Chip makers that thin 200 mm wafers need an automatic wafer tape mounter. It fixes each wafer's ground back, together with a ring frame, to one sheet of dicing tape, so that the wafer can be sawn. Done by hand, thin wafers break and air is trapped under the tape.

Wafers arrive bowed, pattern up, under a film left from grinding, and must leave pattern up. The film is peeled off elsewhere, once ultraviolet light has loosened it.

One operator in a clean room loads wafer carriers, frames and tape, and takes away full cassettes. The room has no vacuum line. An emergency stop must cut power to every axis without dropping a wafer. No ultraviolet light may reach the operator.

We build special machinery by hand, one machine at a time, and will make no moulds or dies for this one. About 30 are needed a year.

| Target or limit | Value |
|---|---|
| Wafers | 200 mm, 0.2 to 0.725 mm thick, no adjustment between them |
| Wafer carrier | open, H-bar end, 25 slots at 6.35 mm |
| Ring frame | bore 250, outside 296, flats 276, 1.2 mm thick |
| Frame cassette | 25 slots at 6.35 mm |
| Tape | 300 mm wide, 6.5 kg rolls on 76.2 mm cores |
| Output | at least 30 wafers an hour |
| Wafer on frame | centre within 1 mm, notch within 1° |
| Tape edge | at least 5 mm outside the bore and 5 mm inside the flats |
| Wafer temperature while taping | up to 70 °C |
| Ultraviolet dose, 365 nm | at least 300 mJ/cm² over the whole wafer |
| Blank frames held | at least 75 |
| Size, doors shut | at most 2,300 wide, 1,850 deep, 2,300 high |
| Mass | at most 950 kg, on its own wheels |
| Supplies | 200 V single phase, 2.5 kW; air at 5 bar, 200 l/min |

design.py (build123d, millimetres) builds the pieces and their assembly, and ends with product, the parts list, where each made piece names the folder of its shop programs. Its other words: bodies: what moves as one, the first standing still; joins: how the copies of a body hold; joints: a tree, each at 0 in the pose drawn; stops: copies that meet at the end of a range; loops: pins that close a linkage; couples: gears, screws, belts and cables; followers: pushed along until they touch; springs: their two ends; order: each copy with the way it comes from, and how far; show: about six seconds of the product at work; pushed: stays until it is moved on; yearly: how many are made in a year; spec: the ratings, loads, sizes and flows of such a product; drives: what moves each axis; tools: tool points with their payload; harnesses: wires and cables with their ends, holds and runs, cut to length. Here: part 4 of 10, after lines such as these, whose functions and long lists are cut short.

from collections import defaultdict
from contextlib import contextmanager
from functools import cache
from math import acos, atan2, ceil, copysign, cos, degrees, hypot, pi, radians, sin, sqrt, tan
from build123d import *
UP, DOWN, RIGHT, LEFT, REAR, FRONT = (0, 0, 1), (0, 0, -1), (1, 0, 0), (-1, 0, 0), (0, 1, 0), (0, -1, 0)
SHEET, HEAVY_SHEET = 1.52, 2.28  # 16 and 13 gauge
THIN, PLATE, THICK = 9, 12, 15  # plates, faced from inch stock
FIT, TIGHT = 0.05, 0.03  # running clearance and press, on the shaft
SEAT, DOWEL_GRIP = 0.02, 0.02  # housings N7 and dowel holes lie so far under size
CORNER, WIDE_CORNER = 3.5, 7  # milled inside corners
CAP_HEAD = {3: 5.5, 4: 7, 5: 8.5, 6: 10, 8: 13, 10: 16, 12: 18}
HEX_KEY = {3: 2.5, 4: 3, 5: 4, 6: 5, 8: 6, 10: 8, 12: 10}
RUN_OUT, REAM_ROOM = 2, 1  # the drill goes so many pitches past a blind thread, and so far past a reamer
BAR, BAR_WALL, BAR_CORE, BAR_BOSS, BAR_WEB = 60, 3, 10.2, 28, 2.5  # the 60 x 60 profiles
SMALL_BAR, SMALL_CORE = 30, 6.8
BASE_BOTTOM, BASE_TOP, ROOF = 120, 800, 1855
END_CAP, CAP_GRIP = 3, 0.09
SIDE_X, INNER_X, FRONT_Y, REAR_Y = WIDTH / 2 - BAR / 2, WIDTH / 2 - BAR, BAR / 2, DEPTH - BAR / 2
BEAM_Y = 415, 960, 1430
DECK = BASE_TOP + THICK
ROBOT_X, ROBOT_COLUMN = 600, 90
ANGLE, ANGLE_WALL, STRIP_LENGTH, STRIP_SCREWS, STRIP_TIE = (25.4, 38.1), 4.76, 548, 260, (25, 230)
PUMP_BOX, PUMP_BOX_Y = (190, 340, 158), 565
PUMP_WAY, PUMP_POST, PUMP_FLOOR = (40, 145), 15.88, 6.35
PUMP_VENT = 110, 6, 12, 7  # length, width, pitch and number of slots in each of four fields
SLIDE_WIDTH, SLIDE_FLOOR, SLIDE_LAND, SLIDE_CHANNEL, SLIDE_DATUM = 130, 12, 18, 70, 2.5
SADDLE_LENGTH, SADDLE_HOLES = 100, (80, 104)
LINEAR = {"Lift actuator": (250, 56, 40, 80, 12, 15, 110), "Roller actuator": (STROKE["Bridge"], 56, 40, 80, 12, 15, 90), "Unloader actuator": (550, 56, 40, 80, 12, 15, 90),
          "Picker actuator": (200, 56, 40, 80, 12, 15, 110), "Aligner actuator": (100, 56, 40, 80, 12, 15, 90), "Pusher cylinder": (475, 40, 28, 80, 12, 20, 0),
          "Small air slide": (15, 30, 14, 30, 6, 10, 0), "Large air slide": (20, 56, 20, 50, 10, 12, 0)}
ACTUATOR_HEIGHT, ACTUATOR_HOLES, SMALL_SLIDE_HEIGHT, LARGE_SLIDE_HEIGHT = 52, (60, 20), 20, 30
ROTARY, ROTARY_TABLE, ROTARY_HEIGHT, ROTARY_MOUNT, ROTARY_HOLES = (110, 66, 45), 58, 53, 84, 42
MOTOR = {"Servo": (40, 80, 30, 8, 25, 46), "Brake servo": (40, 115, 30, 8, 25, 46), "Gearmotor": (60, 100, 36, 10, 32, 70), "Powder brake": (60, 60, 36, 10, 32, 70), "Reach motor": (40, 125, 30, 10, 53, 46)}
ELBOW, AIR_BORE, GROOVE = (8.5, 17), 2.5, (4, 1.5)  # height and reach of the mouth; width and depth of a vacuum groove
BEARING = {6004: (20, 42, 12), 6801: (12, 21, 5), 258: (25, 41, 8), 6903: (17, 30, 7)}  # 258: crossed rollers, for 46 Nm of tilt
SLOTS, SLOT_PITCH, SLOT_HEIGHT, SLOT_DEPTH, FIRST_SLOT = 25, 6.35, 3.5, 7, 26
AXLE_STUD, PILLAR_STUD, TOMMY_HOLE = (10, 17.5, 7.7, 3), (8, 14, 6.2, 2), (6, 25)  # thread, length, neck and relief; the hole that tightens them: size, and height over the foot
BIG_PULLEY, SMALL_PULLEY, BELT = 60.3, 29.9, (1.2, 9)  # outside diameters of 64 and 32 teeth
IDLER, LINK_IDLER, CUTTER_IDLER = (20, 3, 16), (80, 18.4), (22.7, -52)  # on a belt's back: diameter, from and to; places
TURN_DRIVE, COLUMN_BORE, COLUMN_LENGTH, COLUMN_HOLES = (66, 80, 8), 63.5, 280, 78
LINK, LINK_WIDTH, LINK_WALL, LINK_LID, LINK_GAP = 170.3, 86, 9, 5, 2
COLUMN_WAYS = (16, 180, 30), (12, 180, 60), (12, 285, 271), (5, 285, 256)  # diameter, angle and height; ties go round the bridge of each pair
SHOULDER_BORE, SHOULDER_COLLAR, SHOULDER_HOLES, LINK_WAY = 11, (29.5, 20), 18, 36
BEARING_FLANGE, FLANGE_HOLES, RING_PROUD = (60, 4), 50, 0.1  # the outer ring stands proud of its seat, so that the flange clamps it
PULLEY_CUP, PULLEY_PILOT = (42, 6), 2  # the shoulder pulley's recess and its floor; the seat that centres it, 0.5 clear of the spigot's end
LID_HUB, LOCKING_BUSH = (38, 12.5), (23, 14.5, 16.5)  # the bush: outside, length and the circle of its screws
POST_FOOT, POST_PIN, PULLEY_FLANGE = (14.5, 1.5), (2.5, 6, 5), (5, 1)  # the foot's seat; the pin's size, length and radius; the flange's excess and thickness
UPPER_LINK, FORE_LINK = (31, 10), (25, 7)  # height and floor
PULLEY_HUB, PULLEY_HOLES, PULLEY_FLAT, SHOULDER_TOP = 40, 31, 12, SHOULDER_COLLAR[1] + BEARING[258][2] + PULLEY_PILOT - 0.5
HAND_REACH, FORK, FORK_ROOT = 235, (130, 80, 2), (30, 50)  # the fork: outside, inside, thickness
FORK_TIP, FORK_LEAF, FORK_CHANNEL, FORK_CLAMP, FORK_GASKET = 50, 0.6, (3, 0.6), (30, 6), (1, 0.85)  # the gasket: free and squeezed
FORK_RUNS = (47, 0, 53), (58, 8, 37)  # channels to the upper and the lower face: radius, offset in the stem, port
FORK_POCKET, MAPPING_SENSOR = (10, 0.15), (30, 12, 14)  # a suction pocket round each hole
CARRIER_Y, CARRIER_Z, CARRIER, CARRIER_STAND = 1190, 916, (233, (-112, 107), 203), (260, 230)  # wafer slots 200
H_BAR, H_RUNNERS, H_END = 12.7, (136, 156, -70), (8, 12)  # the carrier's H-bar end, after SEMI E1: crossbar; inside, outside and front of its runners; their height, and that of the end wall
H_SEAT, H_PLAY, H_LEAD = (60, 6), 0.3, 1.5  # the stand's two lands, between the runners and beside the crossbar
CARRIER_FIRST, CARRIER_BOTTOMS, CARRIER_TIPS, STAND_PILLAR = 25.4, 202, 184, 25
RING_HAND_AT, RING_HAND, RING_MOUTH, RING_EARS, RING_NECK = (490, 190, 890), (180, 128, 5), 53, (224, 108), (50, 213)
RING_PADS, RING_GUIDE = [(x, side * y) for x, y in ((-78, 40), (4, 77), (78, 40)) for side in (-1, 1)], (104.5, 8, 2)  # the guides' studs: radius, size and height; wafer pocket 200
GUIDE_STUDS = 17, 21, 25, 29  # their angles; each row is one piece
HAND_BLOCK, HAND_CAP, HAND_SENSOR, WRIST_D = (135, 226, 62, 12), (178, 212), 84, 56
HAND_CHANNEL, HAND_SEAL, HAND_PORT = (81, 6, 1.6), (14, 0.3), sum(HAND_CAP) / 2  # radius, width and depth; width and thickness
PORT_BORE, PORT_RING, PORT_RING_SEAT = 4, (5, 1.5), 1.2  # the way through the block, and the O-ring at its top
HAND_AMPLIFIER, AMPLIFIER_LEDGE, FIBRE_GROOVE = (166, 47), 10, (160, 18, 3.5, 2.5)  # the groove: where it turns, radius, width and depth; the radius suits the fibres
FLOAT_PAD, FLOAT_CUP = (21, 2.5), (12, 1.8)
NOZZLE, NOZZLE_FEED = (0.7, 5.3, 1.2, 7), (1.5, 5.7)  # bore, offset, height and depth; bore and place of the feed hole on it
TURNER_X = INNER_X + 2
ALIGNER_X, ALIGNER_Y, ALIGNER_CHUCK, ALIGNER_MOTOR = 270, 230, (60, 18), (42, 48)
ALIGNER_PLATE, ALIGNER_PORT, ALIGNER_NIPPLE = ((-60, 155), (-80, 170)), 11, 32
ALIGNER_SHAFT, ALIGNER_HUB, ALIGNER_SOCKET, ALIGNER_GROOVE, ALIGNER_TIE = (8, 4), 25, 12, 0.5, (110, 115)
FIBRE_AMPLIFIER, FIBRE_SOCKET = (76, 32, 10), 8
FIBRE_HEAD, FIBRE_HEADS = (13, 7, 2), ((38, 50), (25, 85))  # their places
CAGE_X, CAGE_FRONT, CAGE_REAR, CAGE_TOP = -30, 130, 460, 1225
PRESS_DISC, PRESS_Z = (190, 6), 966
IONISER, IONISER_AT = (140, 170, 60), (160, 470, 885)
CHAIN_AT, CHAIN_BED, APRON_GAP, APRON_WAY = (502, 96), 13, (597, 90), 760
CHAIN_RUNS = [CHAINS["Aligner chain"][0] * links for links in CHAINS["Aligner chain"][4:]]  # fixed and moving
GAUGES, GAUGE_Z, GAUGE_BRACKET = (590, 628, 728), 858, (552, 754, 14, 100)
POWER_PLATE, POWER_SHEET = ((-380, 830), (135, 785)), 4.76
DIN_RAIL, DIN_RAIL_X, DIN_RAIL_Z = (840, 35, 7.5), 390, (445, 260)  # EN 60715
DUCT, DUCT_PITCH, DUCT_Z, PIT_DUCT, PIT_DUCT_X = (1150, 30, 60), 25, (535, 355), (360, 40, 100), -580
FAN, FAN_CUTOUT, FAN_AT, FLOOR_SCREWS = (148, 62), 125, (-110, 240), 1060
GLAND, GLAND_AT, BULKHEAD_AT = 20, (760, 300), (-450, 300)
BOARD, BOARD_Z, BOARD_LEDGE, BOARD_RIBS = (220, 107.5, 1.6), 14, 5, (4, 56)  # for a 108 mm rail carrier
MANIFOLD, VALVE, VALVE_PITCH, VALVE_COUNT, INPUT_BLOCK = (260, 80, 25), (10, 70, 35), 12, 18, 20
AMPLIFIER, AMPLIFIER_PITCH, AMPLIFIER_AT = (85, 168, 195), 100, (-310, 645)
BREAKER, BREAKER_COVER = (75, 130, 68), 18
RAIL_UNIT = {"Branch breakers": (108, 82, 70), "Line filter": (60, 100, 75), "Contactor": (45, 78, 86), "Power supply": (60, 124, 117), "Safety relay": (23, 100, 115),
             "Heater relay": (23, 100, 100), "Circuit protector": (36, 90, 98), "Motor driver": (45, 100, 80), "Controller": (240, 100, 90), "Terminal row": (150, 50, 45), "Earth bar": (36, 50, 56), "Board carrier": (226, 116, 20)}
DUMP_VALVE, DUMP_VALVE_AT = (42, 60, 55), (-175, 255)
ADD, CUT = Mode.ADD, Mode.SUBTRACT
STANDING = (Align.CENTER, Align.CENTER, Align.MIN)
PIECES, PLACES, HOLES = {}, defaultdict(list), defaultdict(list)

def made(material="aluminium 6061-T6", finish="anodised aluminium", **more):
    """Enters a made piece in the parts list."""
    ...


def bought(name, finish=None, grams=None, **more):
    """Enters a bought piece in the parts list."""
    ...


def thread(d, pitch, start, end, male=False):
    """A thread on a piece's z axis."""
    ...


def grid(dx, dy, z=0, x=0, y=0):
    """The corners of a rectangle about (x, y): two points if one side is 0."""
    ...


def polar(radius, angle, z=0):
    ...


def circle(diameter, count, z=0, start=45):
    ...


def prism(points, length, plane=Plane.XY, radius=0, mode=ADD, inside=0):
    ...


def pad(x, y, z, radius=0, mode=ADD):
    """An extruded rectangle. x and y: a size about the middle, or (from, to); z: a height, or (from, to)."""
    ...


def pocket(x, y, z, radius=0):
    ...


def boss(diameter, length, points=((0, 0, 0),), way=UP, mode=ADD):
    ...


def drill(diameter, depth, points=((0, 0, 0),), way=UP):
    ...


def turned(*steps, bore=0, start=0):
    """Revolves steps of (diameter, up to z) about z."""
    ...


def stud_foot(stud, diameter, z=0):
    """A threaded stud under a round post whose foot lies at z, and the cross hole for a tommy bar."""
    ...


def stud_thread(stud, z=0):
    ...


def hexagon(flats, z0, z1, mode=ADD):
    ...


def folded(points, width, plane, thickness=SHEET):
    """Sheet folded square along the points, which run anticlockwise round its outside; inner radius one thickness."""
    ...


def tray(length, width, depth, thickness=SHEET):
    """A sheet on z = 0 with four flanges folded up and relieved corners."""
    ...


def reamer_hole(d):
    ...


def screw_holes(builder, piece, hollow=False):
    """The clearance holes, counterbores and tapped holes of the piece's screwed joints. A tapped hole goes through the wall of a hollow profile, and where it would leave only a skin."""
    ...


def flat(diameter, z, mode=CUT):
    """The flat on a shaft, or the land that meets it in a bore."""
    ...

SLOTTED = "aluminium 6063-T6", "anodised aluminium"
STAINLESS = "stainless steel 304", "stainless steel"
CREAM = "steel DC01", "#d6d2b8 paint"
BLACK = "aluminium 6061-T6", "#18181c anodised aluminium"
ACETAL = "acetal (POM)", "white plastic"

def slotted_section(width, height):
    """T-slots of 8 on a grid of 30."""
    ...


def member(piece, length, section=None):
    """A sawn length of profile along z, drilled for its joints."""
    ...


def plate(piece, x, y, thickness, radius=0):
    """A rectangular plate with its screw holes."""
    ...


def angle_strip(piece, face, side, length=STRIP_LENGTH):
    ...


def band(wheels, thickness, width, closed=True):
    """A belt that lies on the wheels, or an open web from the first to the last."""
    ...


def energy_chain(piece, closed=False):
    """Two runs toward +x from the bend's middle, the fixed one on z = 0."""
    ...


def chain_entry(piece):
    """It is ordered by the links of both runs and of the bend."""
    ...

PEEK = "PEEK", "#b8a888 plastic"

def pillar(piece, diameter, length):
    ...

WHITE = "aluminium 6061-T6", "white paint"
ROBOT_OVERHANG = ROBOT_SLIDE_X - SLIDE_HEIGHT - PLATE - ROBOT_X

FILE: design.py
UPPER_RISE, FORE_RISE = UPPER_LINK[0] + LINK_LID + LINK_GAP, FORE_LINK[0] + LINK_LID + LINK_GAP


@made()
def make_robot_back():
    return plate("Robot back", SADDLE_LENGTH, SLIDE_WIDTH, PLATE, 3)


@made()
def make_robot_shelf():
    return plate("Robot shelf", (-38, ROBOT_OVERHANG), 80, 24)


@bought("strain wave servo actuator 200 V 50 W 100:1, 8 Nm", "black paint", 800)
def make_turn_drive_case():
    with BuildPart() as p:
        boss(*TURN_DRIVE[:2])
        drill(40 + FIT, 20, [(0, 0, TURN_DRIVE[1] - 20)])
        drill(50 + FIT, 10 + 2 * FIT, [(0, 0, TURN_DRIVE[1] - 20 - FIT)])
        screw_holes(p, "Turn drive case")
    return p.part


@bought("strain wave servo actuator 200 V 50 W 100:1, 8 Nm", "steel", 400)
def make_turn_drive_flange():
    with BuildPart() as p:
        turned((50, -10), (40, FIT), (ROBOT_COLUMN, TURN_DRIVE[2]), start=-20)
        screw_holes(p, "Turn drive flange")
    return p.part


@made()
def make_robot_column():
    with BuildPart() as p:
        turned((ROBOT_COLUMN, COLUMN_LENGTH), bore=COLUMN_BORE)
        for diameter, angle, height in COLUMN_WAYS:
            drill(diameter, ROBOT_COLUMN / 2, [(0, 0, height)], polar(1, angle))
        screw_holes(p, "Robot column")
    return p.part


@made()
def make_shoulder():
    with BuildPart() as p:
        turned((ROBOT_COLUMN, PLATE), SHOULDER_COLLAR, (BEARING[258][0] + SEAT / 2, SHOULDER_TOP), bore=SHOULDER_BORE)  # k5
        drill(MOTOR["Reach motor"][2] + FIT, 3)
        screw_holes(p, "Shoulder")
    return p.part


@made("stainless steel 303", "stainless steel")
def make_bearing_flange():
    with BuildPart() as p:
        turned(BEARING_FLANGE, bore=LINK_WAY)
        screw_holes(p, "Bearing flange")
    return p.part


@bought("keyless taper locking bush 10 x 23, 29 Nm, with its four M3 clamp screws", "steel", 40)
def make_locking_bush():
    outside, length, screws = LOCKING_BUSH
    with BuildPart() as p:
        turned((outside, length), bore=MOTOR["Reach motor"][3])
        boss(CAP_HEAD[3], 3, circle(screws, 4, length))
        with BuildSketch(Plane.XY.offset(length + 3)), PolarLocations(screws / 2, 4, 45):
            RegularPolygon(HEX_KEY[3] / 2, 6, major_radius=False)
        extrude(amount=-1.5, mode=CUT)
    return p.part


def link_outline(inset, z, mode=ADD):
    with BuildSketch(Plane.XY.offset(z[0])) as sketch, Locations((LINK / 2, 0)):
        SlotCenterToCenter(LINK, LINK_WIDTH - 2 * inset)
    extrude(sketch.sketch, z[1] - z[0], mode=mode)


def link_body(height, floor):
    link_outline(0, (0, height))
    link_outline(LINK_WALL, (floor, height), CUT)


@made(*WHITE)
def make_upper_link():
    with BuildPart() as p:
        link_body(*UPPER_LINK)
        drill(BEARING[258][1] - SEAT, BEARING[258][2] - RING_PROUD)
        drill(LINK_WAY, UPPER_LINK[1])
        screw_holes(p, "Upper link")
    return p.part


@made(*WHITE)
def make_upper_link_lid():
    with BuildPart() as p:
        link_outline(0, (0, LINK_LID))
        boss(*LID_HUB, way=DOWN)
        drill(LOCKING_BUSH[0], LID_HUB[1] + LINK_LID, [(0, 0, LINK_LID)], DOWN)
        drill(PULLEY_HUB + 2, LINK_LID, [(LINK, 0, 0)])
        screw_holes(p, "Upper link lid")
    return p.part


@made(*WHITE)
def make_fore_link():
    with BuildPart() as p:
        link_body(*FORE_LINK)
        drill(18, FORE_LINK[1])
        screw_holes(p, "Fore link")
    return p.part


@made(*WHITE)
def make_fore_link_lid():
    with BuildPart() as p:
        link_outline(0, (0, LINK_LID))
        drill(PULLEY_HUB + 2, LINK_LID, [(LINK, 0, 0)])
        screw_holes(p, "Fore link lid")
    return p.part


def link_post(piece, length, driving=False):
    with BuildPart() as p:
        turned((POST_FOOT[0] - SEAT, 2), (BEARING[6801][0], length), start=-POST_FOOT[1])
        chamfer(p.edges().sort_by(Axis.Z)[-1], 0.5)
        if driving:
            flat(BEARING[6801][0], (length - PULLEY_FLAT, length))
        screw_holes(p, piece)
    return p.part


def flanged(diameter, start):
    """The steps of a pulley's toothed part, with a flange at each edge."""
    excess, thickness = PULLEY_FLANGE
    return (diameter + excess, start + thickness), (diameter, start + 13 - thickness), (diameter + excess, start + 13)


def idler_pulley(piece, diameter, height):
    """Its supplier finishes hub and seats to order."""
    with BuildPart() as p:
        turned(*flanged(diameter, 0), (PULLEY_HUB, height), bore=18)
        drill(BEARING[6801][1] - SEAT / 2, BEARING[6801][2], [(0, 0, 0), (0, 0, height - BEARING[6801][2])])
        screw_holes(p, piece)
    return p.part


@made(*STAINLESS)
def make_elbow_post():
    return link_post("Elbow post", UPPER_RISE - UPPER_LINK[1] + FORE_LINK[1] + 15, True)


@made(*STAINLESS)
def make_wrist_post():
    return link_post("Wrist post", FORE_RISE - FORE_LINK[1] - 0.5)


@bought("dowel pin ISO 8734 2.5 x 6", "steel", 0.23)
def make_post_pin():
    with BuildPart() as p:
        boss(*POST_PIN[:2])
        chamfer(p.edges().filter_by(GeomType.CIRCLE), 0.2)
    return p.part


@bought("flanged timing pulley 3 mm pitch, 32 teeth, hub 40, bearing seats 21", "aluminium", 45)
def make_elbow_pulley():
    return idler_pulley("Elbow pulley", SMALL_PULLEY, UPPER_RISE - UPPER_LINK[1] - 2)


@bought("flanged timing pulley 3 mm pitch, 64 teeth, hub 40, bearing seats 21", "aluminium", 110)
def make_wrist_pulley():
    return idler_pulley("Wrist pulley", BIG_PULLEY, FORE_RISE - FORE_LINK[1] - 2)


@bought("flanged timing pulley 3 mm pitch, 64 teeth, recessed, with pilot 25 and bolt holes", "aluminium", 75)
def make_shoulder_pulley():
    """Its screws draw it onto the bearing's inner ring, which it clamps."""
    cup, floor = PULLEY_CUP
    with BuildPart() as p:
        turned((SHOULDER_COLLAR[0], 3), (cup + 8, 4), *flanged(BIG_PULLEY, 4), bore=SHOULDER_BORE)
        drill(BEARING[258][0] + TIGHT, PULLEY_PILOT)
        drill(cup, LID_HUB[1], [(0, 0, floor)])
        screw_holes(p, "Shoulder pulley")
    return p.part


@bought("flanged timing pulley 3 mm pitch, 32 teeth, bore 12 H7, tapped for a set screw", "aluminium", 22)
def make_post_pulley():
    with BuildPart() as p:
        turned((14.5, FORE_LINK[1] + 2), *flanged(SMALL_PULLEY, FORE_LINK[1] + 2), bore=BEARING[6801][0])
        screw_holes(p, "Post pulley")
    return p.part


@bought("timing belt 3 mm pitch, 9 x 489", "black rubber", 11, material="rubber CR")
def make_link_belt():
    return band([(0, 0, BIG_PULLEY / 2), (LINK, 0, SMALL_PULLEY / 2), (*LINK_IDLER, -IDLER[0] / 2)], *BELT)


@made()
def make_fork_holder():
    with BuildPart() as p:
        pad((-22, FORK_ROOT[0] + FORK_CLAMP[0]), FORK_ROOT[1], PLATE, 8)
        drill(18, 1.5)
        screw_holes(p, "Fork holder")
    return p.part


@bought("reflective laser wafer mapping sensor 24 V 0.8 W, class 1, range 300", "black plastic", 15)
def make_mapping_sensor():
    """With the wrist's back to the carrier, the lift runs it past the slots."""
    with BuildPart() as p:
        pad(*MAPPING_SENSOR, 1)
        drill(4, 0.5, grid(7, 0, MAPPING_SENSOR[2]), DOWN)
        screw_holes(p, "Mapping sensor")
    return p.part


ALUMINA = "ceramic Al2O3", "#ece6d4 plastic"


def fork_shape(radii, stem, root, tip):
    """A horseshoe between two radii, on a stem; stem: its outer and inner half width."""
    with BuildSketch() as shape:
        for radius, half, start, mode in zip(radii, stem, (root, root + stem[0] - stem[1]), (ADD, CUT)):
            with Locations((HAND_REACH, 0)):
                Circle(radius, mode=mode)
                Rectangle(FORK[0], 2 * radius, align=(Align.MIN, Align.CENTER), mode=mode)
                if half > 0:
                    Rectangle(HAND_REACH - start, 2 * half, align=(Align.MAX, Align.CENTER), mode=mode)
        Rectangle(2 * (HAND_REACH + tip), 2 * FORK[0], mode=Mode.INTERSECT)
    return shape.sketch


def fork_leaf(thickness, run, face):
    """One of the fork's two leaves, with the suction holes over one channel and their pockets in its outer face."""
    extrude(fork_shape((FORK[0] / 2, FORK[1] / 2), (FORK_ROOT[1] / 2, 0), FORK_ROOT[0], FORK_TIP), thickness, dir=UP)
    radius, offset, _ = run
    holes = grid(0, 2 * radius, face, HAND_REACH + FORK_TIP - 18) + grid(0, 2 * offset, face, HAND_REACH - 70)
    for diameter, depth in ((AIR_BORE, thickness), FORK_POCKET):
        drill(diameter, depth, holes, DOWN if face else UP)

@made(*ALUMINA)
def make_fork():
    with BuildPart() as p:
        fork_leaf(FORK[2] - FORK_LEAF, FORK_RUNS[0], FORK[2] - FORK_LEAF)
        fillet(p.edges().filter_by(Axis.Z).group_by(Axis.X)[-1], 10)
        half = FORK_CHANNEL[0] / 2
        for radius, offset, port in FORK_RUNS:
            extrude(fork_shape((radius + half, radius - half), (offset + half, offset - half), port - half, FORK_TIP - 15), FORK_CHANNEL[1], dir=UP, mode=CUT)
            drill(AIR_BORE, FORK[2], [(port, 0, 0)])
        screw_holes(p, "Fork")
    return p.part


@made(*ALUMINA)
def make_fork_cover():
    with BuildPart() as p:
        fork_leaf(FORK_LEAF, FORK_RUNS[1], 0)
        fillet(p.edges().filter_by(Axis.Z).group_by(Axis.X)[-1], 10)
        screw_holes(p, "Fork cover")
    return p.part


@made("silicone", "#b04828 rubber")
def make_fork_gasket():
    with BuildPart() as p:
        pad((FORK_ROOT[0], FORK_ROOT[0] + FORK_CLAMP[0]), FORK_ROOT[1], FORK_GASKET[0], 3)
        drill(AIR_BORE + 1, FORK_GASKET[0], [(port, 0, 0) for _, _, port in FORK_RUNS])
        screw_holes(p, "Fork gasket")
    return p.part


@made()
def make_fork_clamp():
    return plate("Fork clamp", (FORK_ROOT[0], FORK_ROOT[0] + FORK_CLAMP[0]), FORK_ROOT[1], FORK_CLAMP[1], 3)


@made(threads=stud_thread(PILLAR_STUD))
def make_stand_pillar():
    with BuildPart() as p:
        turned((STAND_PILLAR, CARRIER_Z - PLATE - DECK))
        stud_foot(PILLAR_STUD, STAND_PILLAR)
        chamfer(p.edges().sort_by(Axis.Z)[0], 1)
        screw_holes(p, "Stand pillar")
    return p.part


@made()
def make_carrier_stand():
    length, height = H_SEAT
    with BuildPart() as p:
        pad(*CARRIER_STAND, PLATE, 8)
        pad(H_RUNNERS[0] - H_PLAY, length, (PLATE, PLATE + height))
        pocket(H_RUNNERS[0], H_BAR + H_PLAY, (PLATE, PLATE + height))
        fillet(p.edges().filter_by(Axis.Z).group_by(Axis.Z)[-1], CORNER)
        chamfer(p.edges().group_by(Axis.Z)[-1], H_LEAD)
        screw_holes(p, "Carrier stand")
    return p.part


@bought("open wafer carrier 200, 25 slots, with H-bar end", "#30302c plastic", 700, material="PP ESD", prop=True)
def make_wafer_carrier():
    with BuildPart() as p:
        def room(radius, z):
            with BuildSketch(*[Plane.XY.offset(start) for start in z[0]]) as sketch:
                Circle(radius)
                Rectangle(2 * radius, CARRIER[0], align=(Align.CENTER, Align.MAX))
            return extrude(sketch.sketch, z[1], dir=UP, mode=CUT)
        (width, (front, rear), height), (inside, outside, tips), (runner, wall) = CARRIER, H_RUNNERS, H_END
        pad(width, (front, rear), (runner, height), 4)
        pad(outside, (tips, rear), runner)
        for y in ((front, -H_BAR / 2), (H_BAR / 2, rear)):
            pocket(inside, y, wall)
        pocket(CARRIER_TIPS, (front, tips), height)
        room(CARRIER_TIPS / 2, ([wall], height - wall - runner))
        room(CARRIER_BOTTOMS / 2, ([CARRIER_FIRST - 2 + k * SLOT_PITCH for k in range(SLOTS)], 4))
        pocket(inside, (0, rear), (wall, height - runner))
    return p.part


# ---------------------------------------------------------------- Wafer turner

WRIST_LENGTH = TURNER_X - ROTARY_HEIGHT - RING_HAND_AT[0] - HAND_BLOCK[1]
TURNER_REACH = BEAM_Y[0] - BAR / 2 - ACTUATOR_HEIGHT - PLATE - RING_HAND_AT[1]


@made()
def make_turner_foot():
    return plate("Turner foot", 76, 56, PLATE)


@made()
def make_turner_arm():
    return plate("Turner arm", (-ROTARY[0] / 2, TURNER_REACH), ROTARY[1], PLATE)


@made(STAINLESS[0], "chrome")
def make_wrist():
    return pillar("Wrist", WRIST_D, WRIST_LENGTH)


@made()
def make_hand_block():
    with BuildPart() as p:
        start, end, width, floor = HAND_BLOCK
        under = -RING_HAND[2] / 2
        pad((start, end), (-width / 2, width / 2 + AMPLIFIER_LEDGE), (under - floor, -under))
        pad((end - PLATE, end), width, (0, 14))
        pocket((start - PLATE, end - PLATE), RING_NECK[0] + 0.1, (under, -under), CORNER)
        pocket((FIBRE_GROOVE[0] - 4, FIBRE_GROOVE[0] + 4), (0, width), (under, -under))  # the fibres pass under their amplifier
        screw_holes(p, "Hand block")
    return p.part


@made(*BLACK)
def make_ring_hand():
    with BuildPart() as p:
        outside, inside, thickness = RING_HAND
        with BuildSketch() as shape:
            Rectangle(*RING_EARS)
            Circle(RING_EARS[0] / 2, mode=Mode.INTERSECT)
            Circle(outside / 2)
            Rectangle(RING_NECK[1], RING_NECK[0], align=(Align.MIN, Align.CENTER))
            Circle(inside / 2, mode=CUT)
            Rectangle(outside, RING_MOUTH, align=(Align.MAX, Align.CENTER), mode=CUT)
            fillet([corner for corner in shape.vertices() if abs(corner.Y) > 1], 3.5)
        extrude(amount=thickness)
        seats = [(x, y, thickness) for x, y in RING_PADS]
        drill(FLOAT_PAD[0], 2, seats, DOWN)
        drill(FLOAT_PAD[0] - 3, 2.5, seats, DOWN)
        pocket((HAND_SENSOR - 7, HAND_SENSOR + 7), FIBRE_HEAD[1] + 1, (thickness - FIBRE_HEAD[2], thickness), 2)  # the fibre sensor's head
        corner, radius, width, depth = FIBRE_GROOVE
        with BuildSketch(Plane.XY.offset(thickness)) as groove:
            with BuildLine(mode=Mode.PRIVATE) as fibres:
                FilletPolyline((HAND_SENSOR + 9, 0), (corner, 0), (corner, RING_NECK[0]), radius=radius)
            SlotArc(fibres.wire(), width)
        extrude(groove.sketch, depth, dir=DOWN, mode=CUT)
        extrude(hand_channel(HAND_SEAL[0]), HAND_SEAL[1], dir=UP, mode=CUT)
        extrude(hand_channel(HAND_CHANNEL[1]), HAND_CHANNEL[2], dir=UP, mode=CUT)
        screw_holes(p, "Ring hand")
    return p.part


def hand_channel(width):
    """The air's way in the underside, from the port to the six pads."""
    reach = max(degrees(atan2(y, x)) for x, y in RING_PADS)
    with BuildSketch() as way:
        SlotArc(Edge.make_circle(HAND_CHANNEL[0], start_angle=-reach, end_angle=reach), width)
        with Locations(((HAND_CHANNEL[0] + 1 + HAND_PORT) / 2, 0)):
            SlotCenterToCenter(HAND_PORT - HAND_CHANNEL[0] - 1, width)
    return way.sketch


@made(*STAINLESS)
def make_hand_seal():
    with BuildPart() as p:
        extrude(hand_channel(HAND_SEAL[0] - 0.4), HAND_SEAL[1], dir=UP)
        drill(PORT_BORE, HAND_SEAL[1], [(HAND_PORT, 0, 0)])
    return p.part


@bought("O-ring 5 x 1.5", "#b04828 rubber", 0.1, material="silicone")
def make_port_ring():
    with BuildPart() as p:
        Torus(sum(PORT_RING) / 2, PORT_RING[1] / 2)
    return p.part


NOZZLE_MOUTH = sqrt(FLOAT_PAD[0] ** 2 / 4 - (NOZZLE[1] - NOZZLE[0] / 2) ** 2)
NOZZLE_AT, NOZZLE_FEED_AT = (NOZZLE_MOUTH, *NOZZLE[1:3]), (NOZZLE_FEED[1], NOZZLE[1], 0)


@made("PEEK ESD", "#1c1c20 plastic")
def make_float_pad():
    """A cyclone cup: a jet along its wall spins the air, whose core pulls with about 0.25 N at 2.5 bar and 13 l/min. Seat and glue shut the nozzle's outer end."""
    diameter, top = FLOAT_PAD
    with BuildPart() as p:
        turned((diameter - FIT, top))
        drill(*FLOAT_CUP, [(0, 0, top)], DOWN)
        drill(NOZZLE[0], NOZZLE[3], [NOZZLE_AT], LEFT)
        drill(NOZZLE_FEED[0], NOZZLE[2] + 0.4, [NOZZLE_FEED_AT])
    return p.part


@made("PEEK ESD", "#1c1c20 plastic")
def make_wafer_guide():
    with BuildPart() as p:
        radius, stud, height = RING_GUIDE
        with BuildSketch() as row:
            with Locations(*[Rot(0, 0, angle) * Pos(radius, 0) for angle in GUIDE_STUDS]):
                Circle(stud / 2)
            fillet([notch for notch in row.vertices() if hypot(notch.X, notch.Y) < radius + stud / 3], 1)
        extrude(amount=height)
    return p.part


@made("acrylic", "clear")
def make_hand_cap():
    return plate("Hand cap", HAND_CAP, RING_NECK[0], 6, 1)


@bought("flat reflective fibre unit with two plastic fibres", "black plastic", 1)
def make_fibre_head():
    with BuildPart() as p:
        pad(*FIBRE_HEAD, 2)
        drill(1.5, 0.3, grid(0, 2.5, FIBRE_HEAD[2], -3), DOWN)
    return p.part


@bought("fibre sensor amplifier 24 V 1 W", "black plastic", 25)
def make_fibre_amplifier():
    with BuildPart() as p:
        length, height, thickness = FIBRE_AMPLIFIER
        pad(length, height, thickness, 2)
        pad((-length / 2 - FIBRE_SOCKET, 0), (-4, 11), (1, thickness - 1), 1)
        pocket((-26, 4), (-height / 2, 0.6 - height / 2), (2, thickness - 2))  # display
        boss(5, 1, [(x, -height / 2, thickness / 2) for x in (12, 20, 28)], FRONT)  # keys
        screw_holes(p, "Fibre amplifier")
    return p.part


# ---------------------------------------------------------------- Aligner

ALIGNER_TOP = DECK + ACTUATOR_HEIGHT + THIN
PRESS_Y = ALIGNER_Y + LINEAR["Aligner actuator"][0]


@made()
def make_aligner_plate():
    with BuildPart() as p:
        pad(*ALIGNER_PLATE, THIN, 6)
        pocket((50, 115), (-55, 90), THIN, 8)
        screw_holes(p, "Aligner plate")
    return p.part


@bought("hollow-shaft stepper motor 42, 24 V, 0.3 Nm, with encoder and push-in vacuum port for hose 3", "black paint", 380)
def make_aligner_motor_case():
    with BuildPart() as p:
        pad(56, 56, 5, 4)
        pad(ALIGNER_MOTOR[0], *ALIGNER_MOTOR, 8)
        drill(8 + FIT, 10, [(0, 0, ALIGNER_MOTOR[1] - 10)])
        drill(20 + FIT, 20 + 2 * FIT, [(0, 0, ALIGNER_MOTOR[1] - 30 - FIT)])
        boss(8, ALIGNER_NIPPLE, [(0, 0, ALIGNER_PORT)], RIGHT)
        drill(2, ALIGNER_NIPPLE, [(0, 0, ALIGNER_PORT)], RIGHT)
        drill(4, ALIGNER_MOTOR[1], [(0, 0, ALIGNER_PORT - 2)])
        screw_holes(p, "Aligner motor case")
    return p.part


@bought("hollow-shaft stepper motor 42, 24 V, 0.3 Nm, with encoder and push-in vacuum port for hose 3", "steel", 40)
def make_aligner_motor_shaft():
    with BuildPart() as p:
        turned((20, ALIGNER_MOTOR[1] - 10), (8, ALIGNER_MOTOR[1] + 15), bore=4, start=ALIGNER_MOTOR[1] - 30)
    return p.part


@made(*PEEK)
def make_aligner_chuck():
    with BuildPart() as p:
        diameter, top = ALIGNER_CHUCK
        turned((ALIGNER_HUB, top - 6), ALIGNER_CHUCK, bore=ALIGNER_SHAFT[1])
        drill(ALIGNER_SHAFT[0], ALIGNER_SOCKET)
        drill(reamer_hole(ALIGNER_SHAFT[0]), ALIGNER_SOCKET + REAM_ROOM)
        with BuildSketch(Plane.XY.offset(top)):  # vacuum grooves
            Circle(diameter / 2 - 4)
            Circle(diameter / 2 - 7, mode=CUT)
            Rectangle(diameter - 11, 3)
        extrude(amount=-ALIGNER_GROOVE, mode=CUT)
        screw_holes(p, "Aligner chuck")
    return p.part


@bought("line sensor for wafer edge and notch, 24 V 3 W", "black plastic", 250)
def make_edge_sensor():
    with BuildPart() as p:
        pad(30, (-45, 15), 70, 2)
        pocket(30, (-15, 15), (20, 48))
        screw_holes(p, "Edge sensor")
    return p.part


@made()
def make_sensor_stand():
    return plate("Sensor stand", 30, 28, 96)


@made("aluminium 6063-T6")
def make_amplifier_bracket():
    return angle_strip("Amplifier bracket", *ANGLE, 100)


@made(*STAINLESS)
def make_chain_bracket():
    return plate("Chain bracket", (ALIGNER_X + ALIGNER_PLATE[0][1] - 30, CHAIN_AT[0] + 14), 34, HEAVY_SHEET, 3)


@made(*ACETAL)
def make_chain_bed():
    return plate("Chain bed", (0, CHAIN_RUNS[0]), 30, CHAIN_BED, 2)


@bought(*chain_entry("Aligner chain"))
def make_aligner_chain():
    return energy_chain("Aligner chain", closed=True)


@made(*SLOTTED)
def make_cage_post():
    return member("Cage post", CAGE_TOP - SMALL_BAR - DECK, slotted_section(SMALL_BAR, SMALL_BAR))


@made(*SLOTTED)
def make_cage_rail():
    return member("Cage rail", CAGE_REAR - CAGE_FRONT + SMALL_BAR, slotted_section(SMALL_BAR, SMALL_BAR))


@made(*SLOTTED)
def make_cage_beam():
    return member("Cage beam", INNER_X - CAGE_X - SMALL_BAR / 2, slotted_section(SMALL_BAR, SMALL_BAR))


@made()
def make_press_hanger():
    return plate("Press hanger", 60, (PRESS_Z + 20, CAGE_TOP), PLATE, 3)


PRESS_REACH = BEAM_Y[0] - SMALL_BAR / 2 - PLATE - LARGE_SLIDE_HEIGHT - PRESS_Y


@made()
def make_press_arm():
    with BuildPart() as p:
        prism([(-22, 0), (PRESS_REACH, 0), (PRESS_REACH, 100), (PRESS_REACH - PLATE, 100), (PRESS_REACH - PLATE, PLATE), (-22, PLATE)], 44, Plane.XY.offset(-22), inside=WIDE_CORNER)
        screw_holes(p, "Press arm")
    return p.part


@made(*ACETAL)
def make_press_disc():
    return pillar("Press disc", *PRESS_DISC)


@bought("ionising fan 24 V 12 W on stand", "#c8c8c0 plastic", 800)
def make_ioniser():
    with BuildPart() as p:
        width, height, depth = IONISER
        lift = IONISER_AT[2] - DECK
        pad(60, depth + 40, 3, 3)
        pad(40, 20, lift)
        pad(width, depth, (lift, lift + height), 6)
        with Locations(*[(0, -depth / 2, lift + 20 + 11 * k) for k in range(11)]):
            Box(width - 16, 12, 6, mode=CUT)
        screw_holes(p, "Ioniser")
    return p.part


@made(*STAINLESS)
def make_gauge_bracket():
    with BuildPart() as p:
        left, right, _, height = GAUGE_BRACKET
        folded([(0, height), (0, 0), (30, 0)], right - left, Plane.YZ.offset((left + right) / 2))
        with Locations(*[(x, 0, GAUGE_Z - BASE_TOP) for x in GAUGES]):
            Box(30.2, 10, 30.2, mode=CUT)
        screw_holes(p, "Gauge bracket")
    return p.part


@bought("digital vacuum switch 30 x 30, 24 V, panel clip", "white plastic", 45, inside="black plastic")
def make_vacuum_gauge():
    with BuildPart() as p:
        pad(34, 34, (-5, 0), 2)
        pocket(24, 14, (-5, -4))
        pad(30, 30, 25, 1)
        boss(10, 14, [(0, 0, 25)])
        for side in (-1, 1):
            prism([(side * 14, SHEET), (side * 15.5, SHEET), (side * 14, SHEET + 8)], 12, Plane.XZ.offset(-6))
    return p.part


# ---------------------------------------------------------------- Electrics, air and vacuum


@made("aluminium 5052-H32", "aluminium")
def make_power_plate():
    return plate("Power plate", *POWER_PLATE, POWER_SHEET, 3)


@bought("top-hat rail 35 x 7.5 x 840", "zinc steel", 285)
def make_din_rail():
    with BuildPart() as p:
        length, width, height = DIN_RAIL
        pad(length, 27, height)
        pad(length, width, (height - 1, height))
        pocket(length, 25, (1, height))
        screw_holes(p, "Din rail")
    return p.part


def slotted_duct(piece, size, pitch, slot):
    """Its lid has a hole over each screw."""
    length, width, height = size
    with BuildPart() as p:
        pad(*size)
        pocket(length, width - 4, (2, height - 2))
        with Locations((0, 0, 12)), GridLocations(pitch, 0, round(length / pitch) - 1, 1):
            Box(slot, width, height - 20, align=STANDING, mode=CUT)
        drill(10, height, [point for _, _, _, point, _ in HOLES[piece]])
        screw_holes(p, piece)
    return p.part


@bought("slotted wiring duct 30 x 60 x 1150", "grey plastic", 400)
def make_wiring_duct():
    return slotted_duct("Wiring duct", DUCT, DUCT_PITCH, 13)


@bought("slotted wiring duct 40 x 100 x 360", "grey plastic", 220)
def make_pit_duct():
    return slotted_duct("Pit duct", PIT_DUCT, 20, 8)


def rail_foot(width):
    """The groove that clips over the rail's lips; z = 0 is the rail's face."""
    pocket(width, DIN_RAIL[1] + 0.1, (-1, 0))
    pocket(width, DIN_RAIL[1] - 1, (-4, 0))


def rail_unit(piece, pitch=7.5):
    """A housing with a row of terminals on each shoulder."""
    width, height, depth = RAIL_UNIT[piece]
    with BuildPart() as p:
        pad(width, height, (-4, 0.7 * depth))
        pad(width, 0.6 * height, depth)
        rail_foot(width)
        with Locations(*grid(0, 0.8 * height, 0.7 * depth)), GridLocations(pitch, 0, int(width / pitch), 1):
            Box(0.6 * pitch, 0.6 * pitch, 8, mode=CUT)
    return p.part


@bought("three two-pole circuit breakers 250 V, 10, 6 and 3 A", "white plastic", 700)
def make_branch_breakers():
    return rail_unit("Branch breakers", 18)


@bought("three-pole contactor 18 A with mirror contact, coil 24 V", "dark grey plastic", 330)
def make_contactor():
    return rail_unit("Contactor", 11)


@bought("power supply 24 V 480 W", "aluminium", 1150)
def make_power_supply():
    return rail_unit("Power supply")


@bought("six-channel electronic circuit protector 24 V, 1 to 8 A", "dark grey plastic", 170)
def make_circuit_protector():
    return rail_unit("Circuit protector", 5)


@bought("two-channel safety relay 24 V with feedback loop, monitored reset, four safety contacts 6 A and a signal contact", "yellow plastic", 200)
def make_safety_relay():
    return rail_unit("Safety relay")


@bought("solid-state relay 240 V 10 A", "black plastic", 200)
def make_heater_relay():
    return rail_unit("Heater relay")


@bought("brushless and stepper motor driver 24 V 3 A", "black plastic", 200)
def make_motor_driver():
    return rail_unit("Motor driver")


@bought("programmable motion controller 24 V 25 W", "dark grey plastic", 1100)
def make_controller():
    return rail_unit("Controller")


@bought("row of 28 spring terminals 2.5 mm2", "grey plastic", 250)
def make_terminal_row():
    return rail_unit("Terminal row", 5.2)


@bought("earth bar for top-hat rail, 18 spring terminals 2.5 mm2", "#58a830 plastic", 60)
def make_earth_bar():
    return rail_unit("Earth bar", 4)


@bought("line filter 250 V 16 A", "zinc steel", 450)
def make_line_filter():
    return rail_unit("Line filter", 18)


@bought("rail carrier for a board 108 x 220", "#2f7d4f plastic", 140, material="PVC")
def make_board_carrier():
    with BuildPart() as p:
        width, height, depth = RAIL_UNIT["Board carrier"]
        pad(width, height, (-4, depth), 2)
        rail_foot(width)
        pocket(BOARD[0] - 2 * BOARD_LEDGE, BOARD[1] - 2 * BOARD_LEDGE, (3, depth))
        with GridLocations(0, BOARD_RIBS[1], 1, 2):
            Box(BOARD[0], BOARD_RIBS[0], BOARD_Z, align=STANDING)
        pocket(BOARD[0] + 0.4, BOARD[1] + 0.4, (BOARD_Z, depth))
        edge, top = BOARD[1] / 2, BOARD_Z + BOARD[2]
        for side in (-1, 1):
            prism([(side * (edge - 0.6), top), (side * (edge + 1), top), (side * (edge + 1), depth), (side * (edge + 0.2), depth)], BOARD[0] - 20, Plane.YZ.offset(10 - BOARD[0] / 2))
    return p.part


@made("FR4", "#17602f plastic")
def make_interface_board():
    with BuildPart() as p:
        pad(*BOARD, 1)
    return p.part


@bought("filter fan 120, 24 V 5 W, snap-in", "#c8c8c0 plastic", 520)
def make_filter_fan():
    with BuildPart() as p:
        side = FAN_CUTOUT - 0.4
        pad(FAN[0], FAN[0], (-6, 0), 5)
        pad(side, side, FAN[1], 3)
        drill(side - 10, FAN[1], [(0, 0, -2)])
        with GridLocations(0, 10, 1, 11):
            Box(side - 8, 6, 14, mode=CUT)
        boss(48, 30, [(0, 0, FAN[1])], DOWN)
        for x, y in ((side, 5), (5, side)):
            pad(x, y, (FAN[1] - 4, FAN[1]))
        with PolarLocations(38, 7), Locations(Pos(0, 0, FAN[1] - 18) * Rot(35, 0, 0)):
            Box(34, 26, 1.5)
        for way in (-1, 1):
            prism([(way * side / 2, SHEET), (way * (side / 2 + 0.8), SHEET), (way * side / 2, SHEET + 8)], 60, Plane.XZ.offset(-30))
    return p.part


def lock_nut(diameter, flats):
    with BuildPart() as p:
        hexagon(flats, 0, 5)
        drill(diameter, 5)
    return p.part


@bought("cable gland M20 x 1.5 for 8 to 13", "grey plastic", 12, material="PA6", threads=[thread(GLAND, 1.5, 0, 10, True)])
def make_mains_gland():
    with BuildPart() as p:
        turned((22, 0), (GLAND, 10), start=-26)
        fillet(p.edges().sort_by(Axis.Z)[0], 4)
        for z in ((-5, 0), (-20, -9)):
            hexagon(24, *z)
        drill(10.5, 36, [(0, 0, -26)])
    return p.part


@bought("lock nut M20 x 1.5", "grey plastic", 3, material="PA6", threads=[thread(GLAND, 1.5, 0, 5)])
def make_gland_nut():
    return lock_nut(GLAND, 26)


@bought("push-in bulkhead union for hose 8, M20 x 1.5", "chrome", 45, threads=[thread(GLAND, 1.5, 0, 24, True)])
def make_air_bulkhead():
    with BuildPart() as p:
        turned((14, 0), (GLAND, 24), (14, 29), start=-11)
        hexagon(24, -5, 0)
        drill(6, 40, [(0, 0, -11)])
    return p.part


@bought("three-axis servo amplifier 200 V 300 W, with safe torque off and a brake supply input", "black plastic", 1900)
def make_servo_amplifier():
    with BuildPart() as p:
        pad(*AMPLIFIER[:2], 4)
        pad(AMPLIFIER[0], AMPLIFIER[1] - 28, AMPLIFIER[2], 2)
        with Locations(*grid(0, AMPLIFIER[1] - 28, 0.6 * AMPLIFIER[2])), GridLocations(8, 0, 9, 1):  # vents
            Box(4, 12, 0.6 * AMPLIFIER[2], mode=CUT)
        pocket(40, (45, 62), (AMPLIFIER[2] - 1.5, AMPLIFIER[2]), 1)  # display
        screw_holes(p, "Servo amplifier")
    return p.part


@bought("main breaker 250 V 15 A with operating shaft and line terminal cover", "black plastic", 800)
def make_main_breaker():
    with BuildPart() as p:
        pad(*BREAKER, 2)
        pad(BREAKER[0] - 4, (0, BREAKER[1] / 2 + BREAKER_COVER), BREAKER[2] - 4, 2)
        drill(12 + FIT, 20, [(0, 0, BREAKER[2] - 20)])
        drill(24 + FIT, 10 + 2 * FIT, [(0, 0, BREAKER[2] - 20 - FIT)])
        screw_holes(p, "Main breaker")
    return p.part


@bought("main breaker 250 V 15 A with operating shaft and line terminal cover", "zinc steel", 160)
def make_breaker_shaft():
    with BuildPart() as p:
        turned((24, BREAKER[2] - 10), (12, BREAKER[2] + 10), start=BREAKER[2] - 20)
        pad(8, 8, (BREAKER[2], BEAM_Y[0] - BAR / 2 - POWER_SHEET - 8))
    return p.part


@bought("manifold of 18 solenoid valves 24 V 0.4 W, stations 6 and 7 on a supply of their own, 7 with a regulator, with an RS-485 block of 24 inputs", "#c8ccd0 plastic", 1700)
def make_valve_manifold():
    with BuildPart() as p:
        _, width, base = MANIFOLD
        pad(*MANIFOLD, 2)
        with Locations((0, 0, base)), GridLocations(VALVE_PITCH, 0, VALVE_COUNT, 1):
            Box(*VALVE, align=STANDING)
        pad(VALVE_COUNT * VALVE_PITCH, (width / 2, width / 2 + INPUT_BLOCK), base + VALVE[2])
        screw_holes(p, "Valve manifold")
    return p.part


@bought("filter regulator G1/4 with gauge, pressure switch and lockout valve", "aluminium", 450)
def make_filter_regulator():
    with BuildPart() as p:
        pad(80, 30, 3, 2)
        pad(42, 50, 60, 3)
        boss(36, 150, [(0, -95, 36)], REAR)
        boss(38, 15, [(0, 0, 60)])
        screw_holes(p, "Filter regulator")
    return p.part


@bought("soft-start and exhaust solenoid valve G1/4, 24 V 1.5 W, vents when off", "aluminium", 350)
def make_dump_valve():
    with BuildPart() as p:
        pad(72, 30, 3, 2)
        pad(*DUMP_VALVE, 3)
        boss(16, 30, [(0, -DUMP_VALVE[1] / 2, 30)], FRONT)  # silencer
        screw_holes(p, "Dump valve")
    return p.part


@bought("vacuum switch M5, 24 V 0.3 W", "#c8ccd0 plastic", 5, threads=[thread(5, 0.8, 0, -4, True)])
def make_vacuum_switch():
    with BuildPart() as p:
        turned((5, 0), (9, 18), start=-4)
        hexagon(10, 0, 4)
    return p.part


PUMP_ARM = PUMP_BOX[0] - SMALL_BAR


@made(*SLOTTED)
def make_shelf_arm():
    return member("Shelf arm", PUMP_ARM, slotted_section(BAR, SMALL_BAR))


@made(*SLOTTED)
def make_shelf_bar():
    return member("Shelf bar", PUMP_BOX[1], slotted_section(BAR, SMALL_BAR))


@bought("end cap for profile 30 x 60", "black plastic", 6, material="PA6")
def make_shelf_cap():
    with BuildPart() as p:
        pad(BAR, SMALL_BAR, END_CAP, 2)
        boss(SMALL_CORE + CAP_GRIP, 8, grid(SMALL_BAR, 0), DOWN)
    return p.part


@made()
def make_pump_floor():
    with BuildPart() as p:
        pad(PUMP_BOX[0] - 4, PUMP_BOX[1], PUMP_FLOOR, 3)
        drill(30, PUMP_FLOOR, [(*PUMP_WAY, 0)])
        screw_holes(p, "Pump floor")
    return p.part


@made()
def make_pump_box_post():
    return plate("Pump box post", PUMP_POST, PUMP_POST, PUMP_BOX[2] - 8)


@made(*CREAM)
def make_pump_box():
    with BuildPart() as p:
        width, length, height = PUMP_BOX
        tray(width - 4, length, height)
        flank = Plane((-width / 2, 0, 0.6 * height), x_dir=UP, z_dir=RIGHT)
        with BuildSketch(Plane.XY, flank), Locations(*grid(0, 0.4 * length)), GridLocations(PUMP_VENT[2], 0, PUMP_VENT[3], 1):  # air comes in low at the side and leaves at the top
            SlotOverall(*PUMP_VENT[:2], rotation=90)
        extrude(amount=3 * SHEET, mode=CUT)
        screw_holes(p, "Pump box")
    return p.part


@bought("knurled thumb screw M4 x 10", "black plastic", 4, threads=[thread(4, 0.7, 0, -10, True)])
def make_thumb_screw():
    with BuildPart() as p:
        turned((4, 0), (13, 11), start=-10)
    return p.part


@bought("dry diaphragm vacuum pump 200 V 60 W, 40 l/min", "grey paint", 4500)
def make_vacuum_pump():
    with BuildPart() as p:
        pad(120, 200, 6, 4)
        boss(90, 170, [(0, -85, 50)], REAR)
        pad(80, (35, 100), (6, 130), 8)
        screw_holes(p, "Vacuum pump")
    return p.part


# ---------------------------------------------------------------- Placing, fastening and the order of assembly

WHERE, BODY, EARTHS, STEPS = {}, {}, {}, [[]]
JOINS, JOINTS, STOPS, LOOPS, COUPLES, DRIVES, SPRINGS = [], [], [], [], [], [], []


def at(x=0, y=0, z=0, up=UP, along=None):
    """A place: the piece's z axis points up, its x axis along."""
    return Location(Plane((x, y, z), x_dir=along or (REAR if abs(Vector(up).X) > 0.9 else RIGHT), z_dir=up))


def rounded(vector):
    return tuple(round(v, 4) + 0.0 for v in vector)


def point_of(place, point=(0, 0, 0)):
    return rounded((place * Pos(*point)).position)


def way_of(place, way=UP):
    return tuple(round(v, 9) + 0.0 for v in (place * Pos(*way)).position - place.position)


def copy_of(piece, place, on="frame"):
    PLACES[piece].append(place)
    name = f"{piece}-{len(PLACES[piece])}"
    WHERE[name], BODY[name] = place, on
    return name


def step(copies, way, travel=30):
    STEPS[-1].append({"put": list(copies), "from": way, "travel": travel})
    return copies


def put(piece, place, on="frame", way=UP, travel=30):
    """Places a copy on a body; it comes in from way, in its own coordinates."""
    return step([copy_of(piece, place, on)], way_of(place, way), travel)[0]


def put_on(base, piece, place=Location(), join=None, on=None, way=UP, travel=30):
    """Places a copy in the coordinates, and on the body, of another."""
    name = put(piece, WHERE[base] * place, on or BODY[base], way, travel)
    if join:
        JOINS.append([name, base, join])
    return name


def put_unit(fixed, moving, place, on, moves, shift=Location(), way=UP, travel=30):
    """The two parts of a bought unit, in one step."""
    return step([copy_of(fixed, place, on), copy_of(moving, place * shift, moves)], way_of(place, way), travel)


@contextmanager
def bench(name, way, travel=30):
    """What is built aside and then goes in as one."""
    STEPS.append([])
    yield
    steps = STEPS.pop()
    STEPS[-1].append({"group": name, "steps": steps})
    step([f"@{name}"], way, travel)


def hole(copy, kind, diameter, depth, mouth):
    """Notes a hole in the copy's piece, from the place mouth down its z axis."""
    own = WHERE[copy].inverse() * mouth
    entry, listed = (kind, diameter, round(depth, 2), point_of(own), way_of(own, DOWN)), HOLES[copy.rpartition("-")[0]]
    if entry not in listed:
        listed.append(entry)


def mouths(place, points, way):
    return [place * Location(Plane(point, z_dir=-Vector(way))) for point in points]
